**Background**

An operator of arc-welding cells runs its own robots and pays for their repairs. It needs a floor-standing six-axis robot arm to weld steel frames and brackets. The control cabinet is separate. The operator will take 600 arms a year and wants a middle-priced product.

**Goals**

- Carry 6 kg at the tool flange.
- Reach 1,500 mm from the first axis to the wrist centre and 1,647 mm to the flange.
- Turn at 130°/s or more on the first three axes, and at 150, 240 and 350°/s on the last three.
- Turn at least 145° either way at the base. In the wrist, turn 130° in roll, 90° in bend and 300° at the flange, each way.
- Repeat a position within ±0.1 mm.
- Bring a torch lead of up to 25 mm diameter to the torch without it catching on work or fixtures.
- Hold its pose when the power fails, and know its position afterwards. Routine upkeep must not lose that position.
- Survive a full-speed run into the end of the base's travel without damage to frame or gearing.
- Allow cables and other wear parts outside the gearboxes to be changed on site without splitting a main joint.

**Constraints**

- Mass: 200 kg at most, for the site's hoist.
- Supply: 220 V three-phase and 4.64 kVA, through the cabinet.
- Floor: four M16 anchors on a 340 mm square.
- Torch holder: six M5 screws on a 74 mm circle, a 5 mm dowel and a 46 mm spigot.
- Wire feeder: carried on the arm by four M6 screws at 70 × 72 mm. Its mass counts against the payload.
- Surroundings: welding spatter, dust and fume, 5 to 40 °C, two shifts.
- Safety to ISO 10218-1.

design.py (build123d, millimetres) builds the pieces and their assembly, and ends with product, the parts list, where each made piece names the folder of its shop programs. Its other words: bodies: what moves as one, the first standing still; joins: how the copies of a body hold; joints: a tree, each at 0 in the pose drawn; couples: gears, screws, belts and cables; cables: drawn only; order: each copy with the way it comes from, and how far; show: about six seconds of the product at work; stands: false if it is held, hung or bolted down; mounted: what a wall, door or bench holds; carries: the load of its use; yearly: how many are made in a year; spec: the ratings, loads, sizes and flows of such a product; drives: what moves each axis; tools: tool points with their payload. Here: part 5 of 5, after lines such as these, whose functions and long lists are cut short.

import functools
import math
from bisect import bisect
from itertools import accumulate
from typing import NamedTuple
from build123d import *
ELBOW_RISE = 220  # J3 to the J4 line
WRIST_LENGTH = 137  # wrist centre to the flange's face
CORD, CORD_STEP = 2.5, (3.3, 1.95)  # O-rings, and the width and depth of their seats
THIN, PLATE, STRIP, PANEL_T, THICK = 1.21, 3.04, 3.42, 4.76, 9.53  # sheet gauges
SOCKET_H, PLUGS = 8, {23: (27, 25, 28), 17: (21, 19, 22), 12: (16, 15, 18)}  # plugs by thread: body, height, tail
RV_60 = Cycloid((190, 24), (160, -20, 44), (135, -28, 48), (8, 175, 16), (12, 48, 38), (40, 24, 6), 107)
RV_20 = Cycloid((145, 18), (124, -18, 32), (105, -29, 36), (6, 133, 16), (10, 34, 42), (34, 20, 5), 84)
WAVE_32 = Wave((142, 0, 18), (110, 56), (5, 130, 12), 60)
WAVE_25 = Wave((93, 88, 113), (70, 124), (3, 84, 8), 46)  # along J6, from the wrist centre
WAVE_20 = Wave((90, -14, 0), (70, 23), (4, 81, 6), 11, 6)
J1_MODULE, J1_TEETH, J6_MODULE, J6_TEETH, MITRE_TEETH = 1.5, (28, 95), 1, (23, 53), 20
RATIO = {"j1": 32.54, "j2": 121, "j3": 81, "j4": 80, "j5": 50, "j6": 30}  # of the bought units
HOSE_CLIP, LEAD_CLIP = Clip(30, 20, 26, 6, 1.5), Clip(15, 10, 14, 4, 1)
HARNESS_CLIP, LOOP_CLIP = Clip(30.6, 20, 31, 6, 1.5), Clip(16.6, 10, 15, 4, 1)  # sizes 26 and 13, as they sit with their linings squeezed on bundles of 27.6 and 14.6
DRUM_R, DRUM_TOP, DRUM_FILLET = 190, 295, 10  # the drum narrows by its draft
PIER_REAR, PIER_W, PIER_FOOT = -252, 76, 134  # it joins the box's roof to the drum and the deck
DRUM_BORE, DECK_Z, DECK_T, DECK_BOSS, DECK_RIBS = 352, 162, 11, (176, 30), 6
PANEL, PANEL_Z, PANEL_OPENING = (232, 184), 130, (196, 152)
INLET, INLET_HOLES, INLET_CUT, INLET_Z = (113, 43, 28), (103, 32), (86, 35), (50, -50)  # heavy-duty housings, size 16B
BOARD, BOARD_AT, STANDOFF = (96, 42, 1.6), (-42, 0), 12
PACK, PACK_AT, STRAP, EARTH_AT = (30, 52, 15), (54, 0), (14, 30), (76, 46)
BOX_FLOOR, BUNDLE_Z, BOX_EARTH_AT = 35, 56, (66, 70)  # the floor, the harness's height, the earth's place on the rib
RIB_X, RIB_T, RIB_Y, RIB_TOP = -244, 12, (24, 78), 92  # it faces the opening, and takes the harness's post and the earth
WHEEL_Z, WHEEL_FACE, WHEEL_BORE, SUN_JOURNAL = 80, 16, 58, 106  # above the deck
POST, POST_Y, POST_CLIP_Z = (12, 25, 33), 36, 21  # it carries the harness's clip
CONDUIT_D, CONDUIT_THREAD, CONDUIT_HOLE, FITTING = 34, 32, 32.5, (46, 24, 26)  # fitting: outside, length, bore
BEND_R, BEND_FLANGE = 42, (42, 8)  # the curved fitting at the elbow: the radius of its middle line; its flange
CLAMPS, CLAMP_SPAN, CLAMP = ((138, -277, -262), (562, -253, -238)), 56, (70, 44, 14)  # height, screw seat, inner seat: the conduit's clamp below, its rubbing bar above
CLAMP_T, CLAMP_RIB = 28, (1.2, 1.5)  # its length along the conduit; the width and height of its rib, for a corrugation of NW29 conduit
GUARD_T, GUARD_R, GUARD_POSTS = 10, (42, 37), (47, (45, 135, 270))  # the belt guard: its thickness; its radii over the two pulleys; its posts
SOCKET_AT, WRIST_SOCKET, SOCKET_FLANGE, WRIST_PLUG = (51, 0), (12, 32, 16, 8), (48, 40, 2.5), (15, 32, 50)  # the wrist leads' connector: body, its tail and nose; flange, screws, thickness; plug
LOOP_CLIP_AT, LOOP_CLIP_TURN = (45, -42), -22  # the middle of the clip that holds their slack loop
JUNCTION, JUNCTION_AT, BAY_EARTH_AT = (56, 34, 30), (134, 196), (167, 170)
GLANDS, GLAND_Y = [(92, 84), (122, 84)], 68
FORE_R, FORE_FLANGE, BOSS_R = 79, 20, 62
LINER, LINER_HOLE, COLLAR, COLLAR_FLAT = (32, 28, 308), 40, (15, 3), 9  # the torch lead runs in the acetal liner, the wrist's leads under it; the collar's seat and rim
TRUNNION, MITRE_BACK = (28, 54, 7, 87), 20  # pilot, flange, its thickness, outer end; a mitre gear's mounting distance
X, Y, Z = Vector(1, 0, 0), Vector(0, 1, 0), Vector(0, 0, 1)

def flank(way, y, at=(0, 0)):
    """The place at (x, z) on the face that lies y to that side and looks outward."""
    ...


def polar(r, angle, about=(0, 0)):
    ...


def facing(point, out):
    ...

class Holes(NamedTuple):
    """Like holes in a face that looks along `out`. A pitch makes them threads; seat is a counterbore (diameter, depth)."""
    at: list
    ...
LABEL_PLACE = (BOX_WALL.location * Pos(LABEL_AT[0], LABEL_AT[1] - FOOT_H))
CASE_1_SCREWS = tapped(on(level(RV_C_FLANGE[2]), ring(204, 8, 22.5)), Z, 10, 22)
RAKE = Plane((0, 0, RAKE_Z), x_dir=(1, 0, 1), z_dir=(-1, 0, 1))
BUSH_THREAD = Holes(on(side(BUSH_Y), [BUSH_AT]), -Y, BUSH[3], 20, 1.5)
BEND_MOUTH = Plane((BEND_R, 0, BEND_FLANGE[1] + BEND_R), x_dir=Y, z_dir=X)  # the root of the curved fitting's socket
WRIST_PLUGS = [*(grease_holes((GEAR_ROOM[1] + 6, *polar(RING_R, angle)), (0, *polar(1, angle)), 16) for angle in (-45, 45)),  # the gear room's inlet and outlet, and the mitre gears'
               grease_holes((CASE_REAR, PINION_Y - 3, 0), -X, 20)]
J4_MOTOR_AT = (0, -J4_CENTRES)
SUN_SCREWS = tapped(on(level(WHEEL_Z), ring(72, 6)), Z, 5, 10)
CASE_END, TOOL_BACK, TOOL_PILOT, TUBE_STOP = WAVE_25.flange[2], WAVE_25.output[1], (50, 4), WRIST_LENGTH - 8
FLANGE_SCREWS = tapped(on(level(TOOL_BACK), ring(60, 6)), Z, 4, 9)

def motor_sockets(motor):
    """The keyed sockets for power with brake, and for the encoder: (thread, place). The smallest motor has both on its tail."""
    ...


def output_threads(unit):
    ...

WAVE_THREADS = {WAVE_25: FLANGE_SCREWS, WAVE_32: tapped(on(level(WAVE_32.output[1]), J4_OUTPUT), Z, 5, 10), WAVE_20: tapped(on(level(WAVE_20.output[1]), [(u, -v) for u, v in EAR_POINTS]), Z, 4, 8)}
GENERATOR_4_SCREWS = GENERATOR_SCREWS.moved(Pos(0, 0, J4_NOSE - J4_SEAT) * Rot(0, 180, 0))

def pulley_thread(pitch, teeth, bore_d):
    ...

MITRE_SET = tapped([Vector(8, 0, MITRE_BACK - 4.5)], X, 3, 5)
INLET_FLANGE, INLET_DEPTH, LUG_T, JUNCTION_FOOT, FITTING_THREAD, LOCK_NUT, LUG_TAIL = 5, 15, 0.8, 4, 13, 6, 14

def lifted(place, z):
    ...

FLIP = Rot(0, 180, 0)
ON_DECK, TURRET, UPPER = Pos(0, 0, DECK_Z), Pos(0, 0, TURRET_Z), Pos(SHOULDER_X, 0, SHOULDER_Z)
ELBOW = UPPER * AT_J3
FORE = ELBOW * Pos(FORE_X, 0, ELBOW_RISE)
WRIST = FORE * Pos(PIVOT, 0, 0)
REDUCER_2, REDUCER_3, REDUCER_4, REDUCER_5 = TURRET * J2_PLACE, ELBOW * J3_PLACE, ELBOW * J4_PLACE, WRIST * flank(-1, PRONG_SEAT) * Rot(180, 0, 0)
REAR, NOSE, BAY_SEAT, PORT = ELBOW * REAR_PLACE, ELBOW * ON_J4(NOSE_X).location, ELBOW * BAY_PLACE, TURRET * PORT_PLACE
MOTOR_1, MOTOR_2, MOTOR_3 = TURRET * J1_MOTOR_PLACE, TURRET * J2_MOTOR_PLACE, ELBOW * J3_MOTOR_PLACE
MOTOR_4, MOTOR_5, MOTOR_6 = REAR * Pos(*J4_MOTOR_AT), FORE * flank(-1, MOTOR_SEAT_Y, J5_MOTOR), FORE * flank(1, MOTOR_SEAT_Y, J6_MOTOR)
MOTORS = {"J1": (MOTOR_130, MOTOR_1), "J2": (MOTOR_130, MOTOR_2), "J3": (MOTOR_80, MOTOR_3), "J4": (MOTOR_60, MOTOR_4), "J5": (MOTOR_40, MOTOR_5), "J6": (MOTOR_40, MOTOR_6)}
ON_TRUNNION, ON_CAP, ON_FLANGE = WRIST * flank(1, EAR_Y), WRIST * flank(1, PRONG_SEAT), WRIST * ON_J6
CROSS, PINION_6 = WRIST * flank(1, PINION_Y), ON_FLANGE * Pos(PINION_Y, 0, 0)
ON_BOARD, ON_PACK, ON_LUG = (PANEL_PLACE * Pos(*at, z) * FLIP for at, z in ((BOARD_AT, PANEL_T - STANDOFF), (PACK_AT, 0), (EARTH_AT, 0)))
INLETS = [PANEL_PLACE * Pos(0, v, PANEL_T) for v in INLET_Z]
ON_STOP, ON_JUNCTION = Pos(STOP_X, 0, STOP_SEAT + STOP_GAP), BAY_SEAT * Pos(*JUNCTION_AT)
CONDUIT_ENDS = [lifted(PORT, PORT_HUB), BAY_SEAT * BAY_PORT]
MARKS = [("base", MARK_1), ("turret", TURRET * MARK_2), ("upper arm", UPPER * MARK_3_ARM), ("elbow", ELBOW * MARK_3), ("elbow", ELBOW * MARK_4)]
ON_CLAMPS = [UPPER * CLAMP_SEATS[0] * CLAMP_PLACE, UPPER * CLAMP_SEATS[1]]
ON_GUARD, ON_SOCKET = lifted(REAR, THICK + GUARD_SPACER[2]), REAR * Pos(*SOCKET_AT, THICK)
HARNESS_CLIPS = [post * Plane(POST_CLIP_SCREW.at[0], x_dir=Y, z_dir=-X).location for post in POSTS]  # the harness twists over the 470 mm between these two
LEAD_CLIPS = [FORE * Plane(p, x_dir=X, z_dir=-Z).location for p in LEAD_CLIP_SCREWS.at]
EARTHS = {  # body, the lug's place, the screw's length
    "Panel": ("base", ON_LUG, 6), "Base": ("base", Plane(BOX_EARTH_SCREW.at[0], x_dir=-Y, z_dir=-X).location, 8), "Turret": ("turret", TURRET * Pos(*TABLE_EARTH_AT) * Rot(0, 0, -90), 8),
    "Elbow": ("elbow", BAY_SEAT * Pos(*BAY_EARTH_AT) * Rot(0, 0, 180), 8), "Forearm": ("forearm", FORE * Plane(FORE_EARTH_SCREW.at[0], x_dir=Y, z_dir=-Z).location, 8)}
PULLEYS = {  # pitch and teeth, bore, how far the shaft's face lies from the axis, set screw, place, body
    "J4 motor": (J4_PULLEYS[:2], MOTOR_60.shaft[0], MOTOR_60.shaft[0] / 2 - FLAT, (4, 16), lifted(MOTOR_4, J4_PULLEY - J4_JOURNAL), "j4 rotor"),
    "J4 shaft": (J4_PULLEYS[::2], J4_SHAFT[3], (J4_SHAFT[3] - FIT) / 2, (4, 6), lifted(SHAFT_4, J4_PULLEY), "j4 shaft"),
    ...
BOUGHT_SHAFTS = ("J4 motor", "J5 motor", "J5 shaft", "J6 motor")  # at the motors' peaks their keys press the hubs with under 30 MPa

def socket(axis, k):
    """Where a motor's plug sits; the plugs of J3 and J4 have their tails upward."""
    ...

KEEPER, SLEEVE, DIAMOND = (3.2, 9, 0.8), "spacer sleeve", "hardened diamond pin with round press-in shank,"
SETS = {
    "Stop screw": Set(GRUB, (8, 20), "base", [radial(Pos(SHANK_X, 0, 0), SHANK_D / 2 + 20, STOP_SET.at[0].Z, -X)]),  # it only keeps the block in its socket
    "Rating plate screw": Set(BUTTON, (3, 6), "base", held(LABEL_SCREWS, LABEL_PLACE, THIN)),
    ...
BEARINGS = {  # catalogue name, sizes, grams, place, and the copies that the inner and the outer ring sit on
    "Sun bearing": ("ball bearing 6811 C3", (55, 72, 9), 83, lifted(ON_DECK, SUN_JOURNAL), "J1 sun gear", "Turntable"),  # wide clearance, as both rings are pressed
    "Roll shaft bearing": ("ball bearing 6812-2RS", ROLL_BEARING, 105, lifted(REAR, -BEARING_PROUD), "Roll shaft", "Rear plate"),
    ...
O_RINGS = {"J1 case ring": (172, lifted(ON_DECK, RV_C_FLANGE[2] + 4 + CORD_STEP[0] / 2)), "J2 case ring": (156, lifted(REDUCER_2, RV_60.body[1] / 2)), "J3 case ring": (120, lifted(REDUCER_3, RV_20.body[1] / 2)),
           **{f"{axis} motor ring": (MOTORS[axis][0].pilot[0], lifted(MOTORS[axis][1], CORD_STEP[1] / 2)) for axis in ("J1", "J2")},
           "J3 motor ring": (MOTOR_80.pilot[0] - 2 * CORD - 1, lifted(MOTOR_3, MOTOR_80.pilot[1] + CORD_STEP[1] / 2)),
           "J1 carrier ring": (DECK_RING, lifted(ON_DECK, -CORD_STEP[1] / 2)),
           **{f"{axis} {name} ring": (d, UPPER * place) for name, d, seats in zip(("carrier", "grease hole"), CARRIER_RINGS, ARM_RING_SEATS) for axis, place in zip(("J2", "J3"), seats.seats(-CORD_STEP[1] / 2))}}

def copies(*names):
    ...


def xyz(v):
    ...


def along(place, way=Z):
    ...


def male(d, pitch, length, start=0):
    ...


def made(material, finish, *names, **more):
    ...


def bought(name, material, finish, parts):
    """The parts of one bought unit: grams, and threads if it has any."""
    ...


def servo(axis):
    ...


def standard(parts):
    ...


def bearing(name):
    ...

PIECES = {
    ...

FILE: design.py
    **made("acetal (POM)", "black plastic", "Conduit clamp", "Conduit guide", "Cable bush", "Torch liner", "Belt guard"),
    **made("rubber NBR", "black rubber", "Stop buffer"),  # 90 Shore A
    **made("FR4", "green plastic", "Battery board"),
    **{part: piece for axis in MOTORS for part, piece in servo(axis).items()},
    **bought("hollow cycloidal reducer with output seal, size 50C, 490 N m, 32.54:1", "steel", "steel", {"J1 case": (6200, CASE_1_SCREWS.threads()), "J1 carrier": (7400,), "J1 sun gear": (1000, SUN_SCREWS.threads())}),
    **bought("cycloidal reducer with output seal, size 60, 600 N m, 121:1", "steel", "steel", {"J2 case": (3900,), "J2 carrier": (5400, output_threads(RV_60).threads()), "J2 input gear": (450,)}),
    **bought("cycloidal reducer with output seal, size 20E, 167 N m, 81:1", "steel", "steel", {"J3 case": (2000,), "J3 carrier": (2700, output_threads(RV_20).threads()), "J3 input gear": (280,)}),
    **bought("sealed large-bore hollow strain wave reducer, size 32, bore 53, 118 N m, 80:1", "steel", "steel", {"J4 case": (1500,), "J4 flexspline": (1200, WAVE_THREADS[WAVE_32].threads()), "J4 wave generator": (400, GENERATOR_4_SCREWS.threads())}),
    **bought("sealed strain wave reducer with input shaft, size 20, 25 N m, 50:1", "steel", "steel", {"J5 case": (400,), "J5 flexspline": (550, WAVE_THREADS[WAVE_20].threads()), "J5 wave generator": (30,)}),
    **bought("large-bore hollow strain wave reducer with crossed-roller bearing and output seal, size 25, bore 41, 15 N m, 30:1", "steel", "steel",
             {"J6 case": (750,), "J6 flexspline": (330, FLANGE_SCREWS.threads()), "J6 wave generator": (90,)}),
    **{part: piece for name, ((pitch, teeth), bore_d, *_) in PULLEYS.items() for part, piece in bought(
        f"toothed pulley {'HTD 5M' if pitch == 5 else '3GT'}, {teeth} teeth, bore {bore_d} with keyway", "aluminium", "aluminium", {f"{name} pulley": (round(0.04 * ((pitch * teeth / math.pi) ** 2 - bore_d ** 2)), pulley_thread(pitch, teeth, bore_d).threads())}).items()},
    **bought("toothed belt HTD 380-5M-9", "rubber CR", "black rubber", {"J4 belt": (14,)}),
    **bought("toothed belt 564-3GT-9", "rubber CR", "black rubber", {"J5 belt": (14,)}),
    **bought("toothed belt 678-3GT-9", "rubber CR", "black rubber", {"J6 belt": (17,)}),
    **bought("hardened mitre gear, module 1, 20 teeth, bore 8 with keyway", "steel", "steel", {"Mitre gear": (18, MITRE_SET.threads())}),
    **{part: piece for name in BEARINGS for part, piece in bearing(name).items()},
    **bought("shaft seal DIN 3760 45x60x8 NBR", "rubber NBR", "black rubber", {"J1 seal": (14,)}),
    **bought("shaft seal TC 110x130x8 NBR", "rubber NBR", "black rubber", {"J4 seal": (45,)}),
    **bought("shaft seal G 40x47x4 NBR", "rubber NBR", "black rubber", {"J6 seal": (4,)}),
    **{name: {"bought": f"ORING {bore_d}x{CORD}"} for name, (bore_d, _) in O_RINGS.items()},
    **bought("heavy-duty connector, size 16B, two-lever bulkhead housing with keyed modular insert, 6 poles 500 V 40 A, 20 poles 500 V 16 A, + PE", "aluminium", "grey paint", {"Power inlet": (260,)}),
    **bought("heavy-duty connector, size 16B, two-lever bulkhead housing with keyed insert, 40 poles, 50 V 5 A", "aluminium", "grey paint", {"Signal inlet": (240,)}),
    **bought("lithium primary pack 3.6 V, 2 x ER14505, with fuse and plug", "PVC", "blue plastic", {"Battery": (40,)}),
    **bought("self-adhesive foam pad 18 x 40 x 3", "foam", "black rubber", {"Cushion": (0.5,)}),
    **bought("ring terminal M4, 2.5 mm2", "copper", "tin", {"Earth lug": (2,)}),
    **bought("keyed plug-in junction block with cable grips, 48 poles, 500 V 16 A", "PA6", "grey plastic", {"Junction": (90,)}),
    **bought("conduit fitting NW29 with brass thread, M32x1.5", "PA6", "black plastic", {"Conduit fitting": (60, male(CONDUIT_THREAD, 1.5, FITTING_THREAD))}),
    **bought("conduit fitting NW29, 90 degree curved elbow with brass thread, M32x1.5", "PA6", "black plastic", {"Curved conduit fitting": (90, male(CONDUIT_THREAD, 1.5, FITTING_THREAD))}),
    **bought("lock nut M32x1.5", "brass", "nickel", {"Lock nut": (22, Holes([Vector(0, 0, 0)], -Z, CONDUIT_THREAD, LOCK_NUT, 1.5).threads())}),
    **bought("hose clip DIN 3016, 27 x 20", "steel", "zinc steel", {"Hose clip": (28,)}),
    **bought("lined cable clip DIN 3016, 26 x 20", "steel", "zinc steel", {"Harness clip": (28,)}),
    **bought("lined cable clip DIN 3016, 13 x 10", "steel", "zinc steel", {"Loop clip": (5,)}),
    **bought("lined cable clip DIN 3016, 12 x 10", "steel", "zinc steel", {"Lead clip": (5,)}),
    **bought("keyed latching connector, 30 poles, 600 V 6 A: flanged panel socket and plug with side-entry hood", "PA6", "black plastic", {"Wrist socket": (14,), "Wrist plug": (20,)}),
    **bought("stepped tube-end grommet for a 40 mm hole and 32 mm tube", "rubber EPDM", "black rubber", {"Grommet": (3,)}),
    "Gland": {"bought": "GLAND M16", "finish": "black plastic"},
    "Standoff": {"bought": f"STANDOFF M3x{STANDOFF}"},
    **{name: standard(parts) for name, parts in SETS.items()},
}
PIECES["Turret"]["threads"] = BUSH_THREAD.threads()


def motor_case(axis):
    return [f"{axis} {part}" for part in ("stator", "brake", "encoder")]


def plugs(axis):
    return [name for name in PIECES if name.startswith(axis) and name.endswith("plug") and name not in SETS]


ARM_RINGS = [f"{axis} {name} ring" for axis in ("J2", "J3") for name in ("carrier", "grease hole")]
BODIES = {
    "base": ["Base"],
    "turret": ["Turntable", "J1 case", "J1 case ring", "J1 seal", "Turret", *motor_case("J1"), *plugs("J1"), "J1 motor ring", "J2 case", "J2 case ring", *motor_case("J2"), *plugs("J2"), "J2 motor ring",
               "Harness post-2", "Harness clip-2", "Earth lug-3", "Conduit flange", "Conduit fitting-1", "Hose bush", "Turret cover", "Shoulder cap"],
    "upper arm": ["Upper arm", "J2 carrier", "J3 carrier", *ARM_RINGS, "Shoulder screw plate", "Elbow screw plate", "Conduit clamp", "Conduit guide", "Hose clip"],
    "elbow": ["Elbow housing", "J3 case", "J3 case ring", *motor_case("J3"), *plugs("J3"), "J3 motor ring", "Gland", "J4 case", "Seal ring", "J4 seal", "Rear plate", *motor_case("J4"), *plugs("J4"),
              "J4 belt", "Rear cover", "Grommet", "Torch liner", "Wrist socket", "Wrist plug", "Belt guard", "Loop clip", "Conduit bracket", "Junction", "Earth lug-4", "Elbow cover", "Curved conduit fitting", "Lock nut"],
    "forearm": ["Forearm", "J4 flexspline", "Guide tube", "Liner collar", "J5 case", "Motor plate", *motor_case("J5"), *plugs("J5"), "J5 belt", *motor_case("J6"), *plugs("J6"), "J6 belt",
                "Bearing cap", "Lead clip", "Earth lug-5", "Right belt cover", "Left belt cover"],
    "wrist": ["Wrist body", "J5 flexspline", "Trunnion", "Retaining ring", "J6 case", "J6 seal"],
    "flange": ["Tool flange", "J6 flexspline", "Wrist tube"],
    "j1 sun": ["J1 sun gear", "Centre wheel"], "j1 rotor": ["J1 rotor", "Motor pinion"], "j2 rotor": ["J2 rotor", "J2 input gear"], "j3 rotor": ["J3 rotor", "J3 input gear"],
    "j4 shaft": ["J4 wave generator", "Roll shaft"], "j4 rotor": ["J4 rotor"], "j5 shaft": ["J5 wave generator"], "j5 rotor": ["J5 rotor"],
    "j6 ring gear": ["J6 wave generator", "Ring gear"], "j6 pinion": ["Pinion shaft", "Pinion spacer", "Mitre gear-1"], "j6 cross shaft": ["Cross shaft", "Mitre gear-2"], "j6 rotor": ["J6 rotor"]}
SEATS = [(f"{name} {side}", seat) for name, row in BEARINGS.items() for side, seat in zip(("inner", "outer"), row[4:])]


def members(body):
    names = BODIES[body] + [name for name, parts in SETS.items() if parts.body == body] + [f"{name} pulley" for name, row in PULLEYS.items() if row[5] == body]
    return copies(*names, *(race for race, seat in SEATS if seat in BODIES[body]), *(f"Zero mark-{k + 1}" for k, (on_body, _) in enumerate(MARKS) if on_body == body))


def hinge(name, on_body, moves, place, limits=None):
    return {"name": name, "type": "hinge", "on": on_body, "moves": moves, "at": xyz(place.position), "axis": xyz(along(place)), **({"range": limits} if limits else {})}


def couple(follows, drive, first, second, **more):
    return {"follows": follows, "drive": drive, "between": copies(first, second), **more}


def belt(axis, follows, drive):
    return couple(follows, drive, f"{axis} motor pulley", f"{axis} shaft pulley", belt=f"{axis} belt-1")


# ---------------------------------------------------------------- order of assembly
def put(way, travel, *names):
    return {"put": [copy for name in names for copy in ([name] if name[0] == "@" else copies(name))], **({"from": xyz(way), "travel": travel} if travel else {})}


def first(*names):
    return put(None, 0, *names)

def driven(name, travel=None):
    return put(along(SETS[name].places[0]), travel or SETS[name].size[1 if SETS[name].standard == DIAMOND else -1] + 30, name)


def group(name, *steps):
    return {"group": name, "steps": list(steps)}


def races(name):
    return f"{name} inner", f"{name} outer"


def motor_parts(axis):
    return *motor_case(axis), f"{axis} rotor"


def plugged(axis, travel):
    return put(along(socket(axis, 0)), travel, *plugs(axis))


def pulley_on(name, travel=40):
    key = [driven(f"{name} key", 10)] if name in BOUGHT_SHAFTS else []
    return *key, put(along(PULLEYS[name][4]), travel, f"{name} pulley"), driven(f"{name} set screw")


def marked(k, name):
    return put(along(MARKS[k][1]), 30, f"Zero mark-{k + 1}"), driven(f"{name} mark screw")


def belt_on(axis):
    return {"put": [f"{axis} belt-1"], "in_place": "threaded"}  # hooked over the motor's pulley and tensioned by shifting the motor; J4's slides onto its open pulley, and the wrist's driven pulleys go on with their belts round them


def earthed(name):
    out = along(EARTHS[name][1])
    return put(out, 12, f"Earth lug-{list(EARTHS).index(name) + 1}"), driven(f"{name} earth screw", 25)


def posted(k, name):
    """A harness clip is closed round the bundle and screwed to its post outside."""
    return group(name, first(f"Harness post-{k + 1}"), put(along(HARNESS_CLIPS[k]), 20, f"Harness clip-{k + 1}"), driven(("Box clip screw", "Post clip screw")[k]))


def geared_motor(axis):
    out = along(MOTORS[axis][1])
    return group(f"{axis} motor", first(*motor_parts(axis)), put(out, 70, f"{axis} motor ring"), put(out, 70, f"{axis} input gear"), driven(f"{axis} gear screw", 120))


ORDER = [
    first("Base"), driven("J1 outlet plug"), group("cable tube", first("Cable tube"), put(-Z, 20, "Cable bush-1"), put(Z, 20, "Cable bush-2")), put(Z, 200, "@cable tube"), put(Z, 160, "J1 carrier ring"),
    group("J1 reducer", first("J1 case", "J1 carrier", "J1 sun gear"), put(Z, 80, "J1 case ring")), put(Z, 160, "@J1 reducer"), driven("J1 carrier screw", 170),
    put(Z, 80, "Centre wheel"), driven("Centre wheel screw", 80), put(Z, 50, *races("Sun bearing")),
    put(Z, 110, "Turntable"), driven("J1 case washer", 50), driven("J1 case screw", 120), put(Z, 20, "J1 seal"), driven("J1 grease plug"), driven("Turret dowel"), *earthed("Turret"),
    posted(1, "harness post"), put(Z, 40, "@harness post"), driven("Post screw"),
    put(Z, 40, "Turret"), driven("Turret washer"), driven("Turret screw"),
    group("J1 motor", first(*motor_parts("J1")), put(-Z, 70, "J1 motor ring"), put(-Z, 50, "Motor pinion"), driven("Pinion set screw")), put(Z, 420, "@J1 motor"), driven("J1 motor screw", 360), plugged("J1", 20),
    group("J2 reducer", first("J2 case", "J2 carrier"), put(Y, 30, "J2 case ring")), put(-Y, 120, "@J2 reducer"), driven("J2 case screw"),
    geared_motor("J2"), put(Y, 360, "@J2 motor"), driven("J2 motor screw", 220), plugged("J2", 20), driven("J2 grease plug"),
    put(-Y, 30, "Conduit flange"), driven("Conduit flange screw"), put(-Y, 30, "Conduit fitting-1"), put(-Y, 30, "Hose bush"),
    group("upper arm", first("Upper arm"), driven("Shoulder dowel", 90), driven("Elbow dowel", 90), put(Y, 70, *ARM_RINGS)), put(-Y, 100, "@upper arm"), put(-Y, 120, "Shoulder screw plate"), driven("Shoulder screw", 150),
    group("elbow", first("Elbow housing"),
          group("J3 reducer", first("J3 case", "J3 carrier"), put(Y, 30, "J3 case ring")), put(-Y, 80, "@J3 reducer"), driven("J3 case screw"),
          geared_motor("J3"), put(Y, 220, "@J3 motor"), driven("J3 motor screw", 220), plugged("J3", 20), put(Y, 30, "Gland"), driven("J3 grease plug"),
          group("J4 reducer", first("J4 case", "J4 flexspline", "J4 wave generator"), put(-X, 20, "Roll shaft"), driven("Roll shaft screw", 190), put(-X, 50, *races("Roll shaft bearing"))), put(X, 260, "@J4 reducer"), driven("J4 case screw", 80),
          group("seal ring", first("Seal ring"), put(X, 20, "J4 seal")), put(X, 30, "@seal ring"), driven("Seal ring screw"), driven("Rear plate dowel", 50),
          group("rear plate", first("Rear plate"), put(-X, 40, "Wrist socket"), driven("Socket screw"), put(X, 40, *motor_parts("J4")), driven("J4 motor washer"), driven("J4 motor screw")),
          put(-X, 170, "@rear plate"), driven("Rear plate screw"), driven("Roll shaft key", 10), *pulley_on("J4 shaft"), *pulley_on("J4 motor"), belt_on("J4"), {"put": copies(*plugs("J4")), "path": [[0, -20, 0], [12, 0, 0], [0, -110, 0]]}, put(-Y, 30, "Junction"), driven("Junction screw"), *earthed("Elbow")),
    put(Y, 100, "@elbow"), put(-Y, 140, "Elbow screw plate"), driven("Elbow screw", 160), put(-Y, 140, "Arm grease plug"),
    group("forearm", first("Forearm"), put(-X, 40, "Guide tube"), put(X, 30, "Liner collar"), driven("Forearm dowel")), put(X, 330, "@forearm"), driven("Forearm washer", 450), driven("Forearm screw", 450),
    # The wrist's leads go in from behind with their plugs on, through the guard's mouth and the empty guide tube; the liner follows them. With the wrist plug pulled, the J4 belt passes over the loosened guard.
    driven("Guard spacer"), put(-X, 30, "Belt guard"), driven("Guard screw"), put(-X, 50, "Wrist plug"), put(-X, 30, "Loop clip"), driven("Loop clip screw"), put(-X, 320, "Torch liner"),
    put(-Z, 120, "Lead clip"), driven("Lead clip screw", 120), *earthed("Forearm"),
    group("wrist", first("Wrist body"), driven("Ear dowel"), put(X, 40, "J6 seal"),
          group("pinion", first("Pinion shaft"), put(-X, 80, *races("Pinion bearing")), put(-X, 70, "Pinion spacer"), put(-X, 30, *races("Tail bearing")), put(-X, 20, "Driven mitre shim"),
                driven("Driven mitre key"), put(-X, 20, "Mitre gear-1"), driven("Driven mitre set screw")),
          put(X, 110, "@pinion"), *({"put": [copy], "path": [[0, -2, way * 2], [40, 0, 0]]} for copy, way in zip(copies("Keeper washer"), (-1, 1))), driven("Keeper screw", 50),
          group("J6 reducer", first("J6 case", "J6 flexspline", "J6 wave generator"), put(-X, 20, "Ring gear"), put(X, 30, "Retaining ring"), driven("J6 case screw")), put(X, 50, "@J6 reducer"), driven("Retaining ring screw"),
          group("flange", first("Tool flange"), put(-X, 20, "Wrist tube")), put(X, 70, "@flange"), driven("Tool flange screw"),
          *(put(holes.out, 20, copy) for holes, copy in zip(WRIST_PLUGS, copies("Wrist grease plug")))),
    put(X, 140, "@wrist"), put(-Y, 70, "J5 case", "J5 flexspline", "J5 wave generator"), driven("J5 case screw"),
    *({"put": copies(name)[k:k + 3], "path": [[0, 25, 0], [0, 0, way * 80]]} for name in ("Ear washer", "Ear screw") for k, way in ((0, 1), (3, -1))),
    group("trunnion", first("Cross shaft"), put(-Y, 20, "Driving mitre shim"), driven("Driving mitre key"), put(-Y, 20, "Mitre gear-2"), driven("Driving mitre set screw"), put(Y, 60, *races("Mitre bearing")), put(Y, 70, "Trunnion"), put(Y, 40, *races("Pulley bearing"))),
    put(Y, 70, "@trunnion"), driven("Trunnion screw", 80),
    put(Y, 50, *races("Prong bearing")), put(Y, 50, "Bearing cap"), driven("Bearing cap screw"), driven("Pulley key", 10),
    group("J5 motor", first(*motor_parts("J5")), put(-Y, 40, "Motor plate-1"), driven("J5 motor screw"), *pulley_on("J5 motor")), put(-Y, 130, "@J5 motor"), driven("J5 plate screw"), plugged("J5", 110),
    group("J6 motor", first(*motor_parts("J6")), put(Y, 40, "Motor plate-2"), driven("J6 motor screw"), *pulley_on("J6 motor")), put(Y, 130, "@J6 motor"), driven("J6 plate screw"), plugged("J6", 110),
    *pulley_on("J5 shaft"), *pulley_on("J6 shaft"), belt_on("J5"), belt_on("J6"),
    put(-Y, 40, "Right belt cover"), driven("Right cover screw"), put(Y, 40, "Left belt cover"), driven("Left cover screw"), put(-X, 70, "Rear cover"), driven("Rear cover screw", 80), put(-X, 15, "Grommet"),
    *({"put": copies(name), "path": [[0, 8, 0], [0, 0, way * 70], [0, -120, 0]]} for name, way in (("Conduit clamp", -1), ("Conduit guide", 1))), driven("Clamp screw"), driven("Guide screw"),
    put(-Y, 30, "Hose clip"), driven("Clip washer"), driven("Clip screw"),
    group("conduit bracket", first("Conduit bracket"), put(along(CONDUIT_ENDS[1]), 30, "Curved conduit fitting"), {"put": ["Lock nut-1"], "path": [xyz(along(CONDUIT_ENDS[1]) * -20), xyz(Plane(CONDUIT_ENDS[1]).y_dir * 60)]}),
    put(-Y, 60, "@conduit bracket"), driven("Bracket screw", 90), put(-Y, 90, "Elbow cover"), driven("Elbow cover screw", 100), put(Y, 100, "Shoulder cap"), driven("Shoulder cap screw", 100), put(RAKE.z_dir, 120, "Turret cover"), driven("Turret cover screw", 100),
    group("stop", first("Stop block"), put(-Y, 10, "Stop buffer-1"), put(Y, 10, "Stop buffer-2")), put(Z, 180, "@stop"), driven("Stop screw", 150),
    posted(0, "box post"), {"put": ["@box post"], "path": [[-20, 0, 0], [0, 0, 45], [-160, 0, 0]]}, driven("Box post screw", 170), put(-X, 170, "Earth lug-2"), driven("Base earth screw", 170),
    group("panel", first("Connector panel"), put(-X, 20, "Standoff"), put(-X, 30, "Power inlet", "Signal inlet"), driven("Inlet screw"), put(X, 20, "Battery board"), driven("Board screw"),
          put(X, 20, "Cushion"), put(X, 20, "Battery"), put(X, 30, "Battery strap"), driven("Strap screw"), *earthed("Panel")),
    put(-X, 40, "@panel"), driven("Panel screw"), put(along(LABEL_PLACE), 20, "Rating plate"), driven("Rating plate screw"),
    *(step for k, name in enumerate(("Base", "Turret", "Arm", "Elbow", "Nose")) for step in marked(k, name)),
]


# ---------------------------------------------------------------- harness
EARTH_WIRE, LOOP_R = "#7fb021 plastic", 40


def via(body, frame, point, way):
    place = frame * facing(point, way).location
    return body, place.position, along(place)


def into_plug(body, axis, k):
    _, height, tail = PLUGS[motor_sockets(MOTORS[axis][0])[k][0]]
    return via(body, socket(axis, k), (tail, 0, height / 2), -X)


def cable(d, *points, finish="black rubber"):
    return {"d": d, "finish": finish, "through": [[body, xyz(point), xyz(way)] for body, point, way in points]}


def u_turn(start, stop, way):
    """The bends of a flat U in the base, which leaves `start` along `way`; a narrow U has one."""
    over, r = (stop - start).normalized(), min(LOOP_R, (stop - start).length / 2)
    return [via("base", Pos(), point + way * r, over) for point in (start + over * r, stop - over * r)[:2 if r == LOOP_R else 1]]


def up_the_tube(k, y, x, v):
    """From an inlet round a loop, whose slack lets the panel come out; through the clip in the box, under the deck and up through J1 to the turret's clip, at the place (x, v) in the bundle."""
    loop_x, middle = PIER_REAR - 52, BUNDLE_Z - x
    out, back, clip = Vector(loop_x, y, PANEL_Z + INLET_Z[k]), Vector(loop_x, (88, -88)[k] + y / 2, (136, 118)[k] + y * (0.3, -0.3)[k]), Vector(loop_x, v, middle)
    return [via("base", INLETS[k], (-y, 0, -INLET_DEPTH), -Z), via("base", Pos(), out, X), *u_turn(out, back, X), via("base", Pos(), back, -X), *u_turn(back, clip, -X), via("base", Pos(), clip, X),
            via("base", Pos(), (RIB_X + RIB_T, v, middle), X), via("base", Pos(), (-DRUM_R, v, middle + 3), (1, 0, 0.1)), via("base", Pos(), (-70, v, middle + 8), X),
            via("base", ON_DECK, (x, v, -DECK_BOSS[1]), Z), via("turret", TURRET, (x, v, POST_CLIP_Z + HARNESS_CLIP.width / 2), Z)]


def at_lug(name, way=-Y):
    body, place, _ = EARTHS[name]
    return via(body, place, (0, LUG_TAIL, 2.5), way)


# The conduit is highly flexible corrugated polyurethane, and is clamped at the arm's lower window only. Its U, 690 mm from the turret's fitting to the clamp, hangs wide of the stop block and is short enough to pass over the connector box
# From the clamp to the elbow's fitting it has 667 mm free. It crosses the J3 axis nearly straight in the middle of the range; toward either end its slack bows into the arm's channel.
ELBOW_MOUTH = CONDUIT_ENDS[1] * BEND_MOUTH.location
CONDUIT = [via("turret", CONDUIT_ENDS[0], (0, 0, FITTING[1]), Z), via("turret", TURRET, (60, -312, 9), (0.85, -0.5, -0.3)),
           via("turret", TURRET, (154, -346, 14), (0.95, -0.15, 0.4)), via("turret", TURRET, (220, -348, 73), (0.5, 0.1, 0.9)),
           *(via("upper arm", ON_CLAMPS[0], (0, CONDUIT_D / 2, way * CLAMP_T / 2), Z) for way in (-1, 1)), via("upper arm", UPPER, (-20, -218, 270), (-0.1, -0.1, 1)),
           via("upper arm", UPPER, (-24, -206, CLAMPS[1][0]), (0.05, 0, 1)), via("elbow", ELBOW_MOUTH, (0, 0, FITTING[1]), -Z)]
THROUGH_BEND = [via("elbow", CONDUIT_ENDS[1] * Pos(BEND_R, 0, BEND_FLANGE[1]) * Rot(0, angle, 0), (-BEND_R, 0, 0), -Z) for angle in range(90, -1, -15)]


def in_conduit(offset):
    """A line that runs beside the conduit's middle."""
    points, aside = [via("turret", PORT, (6, 2, -60), (-0.3, 0, 1)), via("turret", PORT, (0, 0, -30), Z), *CONDUIT, *THROUGH_BEND, via("elbow", CONDUIT_ENDS[1], (0, 0, -FITTING_THREAD), -Z)], Z
    return [(body, point + (aside := (aside - way * aside.dot(way)).normalized()) * offset, way) for body, point, way in points]


def over_the_bridge(u, high=20):
    """From the junction's top, over its bridge, into the elbow's box."""
    return [via("elbow", ON_JUNCTION, (u, JUNCTION[1] / 2, high), Y), via("elbow", ON_JUNCTION, (u, JUNCTION[1] / 2 + high + 6, -6), -Z)]


def to_j3(k, u):
    x, z = GLANDS[k]
    return [*over_the_bridge(u), via("elbow", ELBOW, (JUNCTION_AT[0] + u, -108, 190), -Z), via("elbow", ELBOW, (JUNCTION_AT[0] + u - 8, -58, 93), (-0.2, 1, -0.2)), via("elbow", ELBOW, (x, 50, z), Y), via("elbow", ELBOW, (x, GLAND_Y + 25, z), Y)]


def to_socket(u, high, rise):
    """From the junction round the cover's post to the wrist socket, well to the side of the roll shaft."""
    return [*over_the_bridge(u, high), via("elbow", ELBOW, (JUNCTION_AT[0] + u, -84, ELBOW_RISE + 12 + rise), (0, 1, -0.35)), via("elbow", ELBOW, (JUNCTION_AT[0] + u - 34, -SOCKET_AT[0], ELBOW_RISE + rise), -X),
            via("elbow", ON_SOCKET, (0, rise, -THICK - WRIST_SOCKET[2]), Z)]


def to_wrist(angle, aside, up):
    """From the wrist plug through its clip, at the place (aside, up) in the bundle; round a slack loop on the guard; over the bell mouth, and forward under the liner at that angle.
    From clip to clip J4's 150 degrees twist more than 550 mm of lead; the leads lie in cable grease, and the loop gives the 5 mm that they take in winding round the liner."""
    u, v = polar(LINER[0] / 2 + 3.3, angle)
    lie, heading = GUARD_T + LOOP_CLIP.loop / 2 + up, polar(1, 270 + LOOP_CLIP_TURN)
    clip, bend = Vector(*polar(aside, LOOP_CLIP_TURN, LOOP_CLIP_AT), lie), 19
    loop = [via("elbow", ON_GUARD, (*polar(27 + aside, turn, J4_MOTOR_AT), lie), polar(1, turn - 90)) for turn in (LOOP_CLIP_TURN, -110, -200)]
    return [via("elbow", ON_GUARD, (SOCKET_AT[0] + aside, -WRIST_PLUG[1] / 2, lie), -Y), via("elbow", ON_GUARD, clip, heading), *loop,
            via("elbow", ON_GUARD, (u, v - bend, GUARD_T + 14), Y), via("elbow", ON_GUARD, (u, v, GUARD_T + 14 - bend), -Z), via("forearm", FORE, (FORE_FLANGE + COLLAR[1], -u, v), X)]


def through_clip(k, way, aside):
    return [via("forearm", LEAD_CLIPS[k], (aside - LEAD_CLIP.reach, way * edge * LEAD_CLIP.width / 2, LEAD_CLIP.loop / 2), Y * way) for edge in (-1, 1)]


product = {
    "name": "Six-axis arc-welding robot, 6 kg, 1,500 mm",
    "yearly": 600,
    # Screws are of grade 12.9, torqued, and go in with medium threadlocker; those of covers and earth lugs go in dry, and the grease plugs with thread sealant.
    # Washers are hardened (300 HV). Those of the J1 case are bedded in flange sealant.
    "pieces": PIECES,
    "bodies": {body: members(body) for body in BODIES},
    "joins": [[*copies(race, seat), "press"] for race, seat in SEATS if race.endswith("inner") or race == "Sun bearing outer"] + [[copy, "Connector panel-1", "press"] for copy in copies("Standoff")] + [[copy, "Stop block-1", "glue"] for copy in copies("Stop buffer")]
    + [[*copies(*pair), "press"] for pair in (("J1 seal", "Turntable"), ("J4 seal", "Seal ring"), ("J6 seal", "Wrist body"))]  # the seals' rubber rims are 0.3 over their bores, and drawn as they sit
    + [[*copies(*pair), "press"] for pair in (("Ring gear", "J6 wave generator"), ("Cable bush-1", "Cable tube"), ("Cable bush-2", "Cable tube"), ("Turret dowel", "Turntable"), ("Shoulder dowel", "Upper arm"), ("Elbow dowel", "Upper arm"),
                                              ("Forearm dowel", "Forearm"), ("Ear dowel", "Wrist body"))]
    + [[copy, "Elbow housing-1", "press"] for copy in copies("Rear plate dowel")]
    + [[*copies(*pair), "glue"] for pair in (("Cable tube", "Base"), ("Guide tube", "Forearm"), ("Liner collar", "Guide tube"), ("Wrist tube", "Tool flange"), ("Roll shaft bearing outer", "Rear plate"), ("Cushion", "Connector panel"))]  # tubes and bearing by retaining compound, which also seals their seats
    + [["Grommet-1", "Rear cover-1", "snap"], ["Torch liner-1", "Grommet-1", "press"]],
    "joints": [
        hinge("j1", "base", "turret", ON_DECK, [-165, 165]), hinge("j2", "turret", "upper arm", REDUCER_2, [-100, 70]), hinge("j3", "upper arm", "elbow", REDUCER_3, [-80, 80]),
        hinge("j4", "elbow", "forearm", REDUCER_4, [-150, 150]), hinge("j5", "forearm", "wrist", WRIST * flank(-1, 0), [-110, 110]), hinge("j6", "wrist", "flange", lifted(ON_FLANGE, CASE_END), [-360, 360]),
        *(hinge(body, on_body, body, place) for body, on_body, place in (
            ("j1 sun", "turret", lifted(ON_DECK, WHEEL_Z)), ("j1 rotor", "turret", MOTOR_1 * FLIP), ("j2 rotor", "turret", MOTOR_2), ("j3 rotor", "elbow", MOTOR_3), ("j4 shaft", "elbow", REDUCER_4), ("j4 rotor", "elbow", MOTOR_4 * FLIP),
            ("j5 shaft", "forearm", REDUCER_5 * FLIP), ("j5 rotor", "forearm", MOTOR_5), ("j6 ring gear", "wrist", lifted(ON_FLANGE, WAVE_25.flange[1])), ("j6 pinion", "wrist", lifted(PINION_6, MITRE_BACK)), ("j6 cross shaft", "wrist", ON_TRUNNION), ("j6 rotor", "forearm", MOTOR_6)))],
    "couples": [
        couple("j1 sun", "j1", "J1 sun gear", "J1 carrier", ratio=-RATIO["j1"], unit=True), couple("j1 rotor", "j1 sun", "Motor pinion", "Centre wheel", ratio=-J1_TEETH[1] / J1_TEETH[0]),
        couple("j2 rotor", "j2", "J2 input gear", "J2 carrier", ratio=RATIO["j2"], unit=True), couple("j3 rotor", "j3", "J3 input gear", "J3 carrier", ratio=-RATIO["j3"], unit=True),
        couple("j4 shaft", "j4", "J4 wave generator", "J4 flexspline", ratio=-RATIO["j4"], unit=True), belt("J4", "j4 rotor", "j4 shaft"),
        couple("j5 shaft", "j5", "J5 wave generator", "J5 flexspline", ratio=-RATIO["j5"], unit=True), belt("J5", "j5 rotor", "j5 shaft"),
        couple("j6 ring gear", "j6", "J6 wave generator", "J6 flexspline", ratio=-RATIO["j6"], unit=True),
        couple("j6 pinion", "j6 ring gear", "Pinion shaft", "Ring gear", ratio=-J6_TEETH[1] / J6_TEETH[0]), couple("j6 cross shaft", "j6 pinion", "Mitre gear-2", "Mitre gear-1", ratio=-1),
        belt("J6", "j6 rotor", "j6 cross shaft")],  # the belt follows the cross shaft's turn and J5's together; the controller takes that out
    # A drive's torques are the least of what its motor gives through the gearing and what the gearing bears; the cabinet limits the current to the peak.
    # The reducers set the limit at J1 to J3 and the peaks of J4 to J6. Of J4's 1.69 N m at the wave generator, its seals and grease take 0.9; of J6's 0.69, 0.35.
    # J6's belt, mitre pair and spur pair lie ahead of its reducer: they carry 0.9 N m at most, and their play is 2 arc minutes at the flange.
    "drives": [{"joint": axis.lower(), "by": copies(f"{axis} stator", f"{axis} rotor"), "rated": rated, "peak": peak, "speed": speed, "brake": True, **({"with": "j5"} if axis == "J6" else {})}
               for axis, (rated, peak, speed) in zip(MOTORS, ((490, 1225, 163), (600, 1500, 149), (167, 412, 223), (48, 143, 169), (22, 56, 270), (8, 25, 398)))],
    "tools": [{"on": "Tool flange-1", "at": xyz(lifted(ON_FLANGE, WRIST_LENGTH).position), "payload_kg": 6}],
    # The cabinet (4.64 kVA) holds the mains breaker, the six drives with their overcurrent trips, the fused 24 V supply, the brake relays and the two-channel stop circuit, which cuts the drives' contactor and drops the brakes.
    # Rails: 220 V three-phase from each drive (J1, J2: 8 A, 24 A peak; J3: 6 A, 12 A; J4: 2.8 A, 8.4 A; J5, J6: 1.5 A, 4.5 A) and 24 V 3.5 A for the brakes, by the power inlet, whose 40 A poles take J1 and J2;
    # 5 V 1.2 A and the encoders' data, by the signal inlet; 3.6 V 0.2 mA from the battery, by the battery board and the signal inlet's rear, for the turn counts of J1 to J4; J5 and J6 count without it, as the wrist plug would cut it.
    # J1, J2: a 10 mm cable (4 x 1.5 + 2 x 0.5 mm2) to motor and brake and a 6 mm one to the encoder. J3 to J6: a 13 mm power trunk and a 10 mm signal trunk, in the conduit, to the junction;
    # from there a power and an encoder lead to each of the four motors; those of J5 and J6, and the forearm's earth, pass the wrist socket and plug in the rear plate.
    # All are robot cables, for a twist of 360 degrees a metre. Green and yellow wires earth panel, base and turntable from the power inlet, and elbow and forearm from the trunk's earth core at the junction, each on a screw of its own;
    # each motor has its earth core too. The upper arm and the wrist hold no live part.
    "cables": [
        cable(CONDUIT_D, *CONDUIT, finish="#1a1a1c plastic"),
        cable(13, *up_the_tube(0, -22, -6.2, -3.9), *in_conduit(5), via("elbow", ON_JUNCTION, (12, -JUNCTION[1] / 2, 20), (0.8, 1, -0.6))),
        cable(10, *up_the_tube(1, -22, 4.7, -7.5), *in_conduit(-6.5), via("elbow", ON_JUNCTION, (0, -JUNCTION[1] / 2, 16), (0.8, 1, -0.4))),
        cable(10, *up_the_tube(0, 0, -4.6, 7.5), into_plug("turret", "J1", 0)),
        cable(6, *up_the_tube(1, 0, 10.6, -2.1), via("turret", TURRET, (6, 2, 90), (-0.1, 0, 1)), into_plug("turret", "J1", 1)),
        cable(10, *up_the_tube(0, 22, 4.1, 2.5), via("turret", TURRET, (56, 16, 88), (1, 0.3, 0.5)), via("turret", TURRET, (107, 48, 137), (0.5, 0.7, 0.75)), into_plug("turret", "J2", 0)),
        cable(6, *up_the_tube(1, 22, 2.9, 10.4), via("turret", TURRET, (66, 30, 76), (1, 0.3, 0.5)), via("turret", TURRET, (119, 72, 122), (0.4, 0.9, 0.5)), into_plug("turret", "J2", 1)),
        cable(8, *to_j3(0, 12), via("elbow", ELBOW, (76, 131, 56), (-0.4, 0.1, -1)), into_plug("elbow", "J3", 0)),
        cable(6, *to_j3(1, 22), via("elbow", ELBOW, (88, 142, 66), (-1, 0.3, -0.5)), into_plug("elbow", "J3", 1)),
        cable(6, *over_the_bridge(-6), via("elbow", ELBOW, (123, -75, 195), (0, 0.6, -1)), into_plug("elbow", "J4", 0)),
        cable(6, *over_the_bridge(2), via("elbow", ELBOW, (145, -75, 198), (0.2, 0.6, -1)), into_plug("elbow", "J4", 1)),
        *(cable(6, *to_socket(*way)) for way in ((-24, 13, -11), (-16, 13, -4.5), (-14, 20, 2), (-22, 20, 8.5))),
        cable(6, *to_wrist(279.5, -3, 3), via("forearm", FORE, (75, -25, -12), (1, -0.4, 0.35)), via("forearm", FORE, (122, -36, 18), (1, 0.3, 0.8)), *through_clip(0, -1, 3.1), into_plug("forearm", "J5", 1)),
        cable(6, *to_wrist(298.5, -3, -3), via("forearm", FORE, (72, -27, -4), (1, -0.3, 0.4)), via("forearm", FORE, (117, -31, 23), (1, 0.3, 0.6)), *through_clip(0, -1, -3.1), into_plug("forearm", "J5", 0)),
        cable(6, *to_wrist(260.5, 3, -3), via("forearm", FORE, (66, 22, -17), (0.7, 0.8, 0.3)), via("forearm", FORE, (81, 34, 10), (0.1, 0, 1)), *through_clip(1, 1, 3.1), into_plug("forearm", "J6", 0)),
        cable(6, *to_wrist(241.5, 3, 3), via("forearm", FORE, (58, 24, -13), (0.8, 0.7, 0.35)), via("forearm", FORE, (74, 33, 11), (0.15, 0, 1)), *through_clip(1, 1, -3.1), into_plug("forearm", "J6", 1)),
        cable(3, via("base", ON_PACK, (0, PACK[1] / 2, 10), Y), via("base", ON_PACK, (30, PACK[1] / 2 + 8, 30), X), via("base", ON_BOARD, (-30, 0, 10), -Z), finish="red plastic"),
        cable(5, via("base", ON_BOARD, (24, 0, 10), Z), via("base", INLETS[1], (-52, 24, -44), (0.6, -1, 0)), via("base", INLETS[1], (-34, 0, -INLET_DEPTH), Z), finish="grey plastic"),
        cable(4, at_lug("Panel", Y), via("base", ON_LUG, (14, 26, 24), (1, -0.3, 0.6)), via("base", INLETS[0], (36, 8, -INLET_DEPTH), Z), finish=EARTH_WIRE),
        cable(4, via("base", INLETS[0], (36, -8, -INLET_DEPTH), -Z), via("base", Pos(), (-300, -20, 200), (1, 0.8, 0.2)), via("base", Pos(), (-258, 52, 190), (0.6, 0.7, -0.6)), via("base", Pos(), (-242, 66, 120), (-0.1, 0, -1)), at_lug("Base"), finish=EARTH_WIRE),
        cable(4, *up_the_tube(0, 36, 11.1, 2.9), via("turret", TURRET, (22, -24, 48), (0.5, -1, 0)), via("turret", TURRET, (26, -40, 20), -Z), at_lug("Turret"), finish=EARTH_WIRE),
        cable(4, via("elbow", ON_JUNCTION, (26, -JUNCTION[1] / 2, 27), -Y), via("elbow", BAY_SEAT, (162, 142, 15), (0.4, 0, -1)), at_lug("Elbow"), finish=EARTH_WIRE),
        cable(3, *to_socket(-27, 25, 13.5), finish=EARTH_WIRE),
        cable(3, *to_wrist(226, 5.9, 0), via("forearm", FORE, (60, 40, -4), (1, 0.9, 0.5)), via("forearm", FORE, (104, 50, 12), (1, 0, 0.4)), via("forearm", FORE, (116, 46, 27), (0, -0.3, 1)), at_lug("Forearm"), finish=EARTH_WIRE)],
    "order": ORDER,
    "show": [{"move": {"j1": -35, "j2": -35, "j3": -5, "j5": -45}, "seconds": 1.3},  # down to the seam's start
             {"move": {"j1": 15, "j2": -42, "j3": 8, "j4": 30, "j5": -55, "j6": 120}, "seconds": 2, "steady": True},  # the weld
             {"move": {"j1": 50, "j2": -5, "j3": 20, "j4": -80, "j5": 60, "j6": -200}, "seconds": 1.5},  # to the torch cleaner
             {"move": {"j1": 0, "j2": 0, "j3": 0, "j4": 0, "j5": 0, "j6": 0}, "seconds": 1.4}],
    "carries": [{"on": ["Tool flange-1"], "newtons": 60}],
    "stands": False,
    "mounted": ["Base-1"],
    "spec": {"grams": 166000, "volts": 220, "watts": 4640},
}
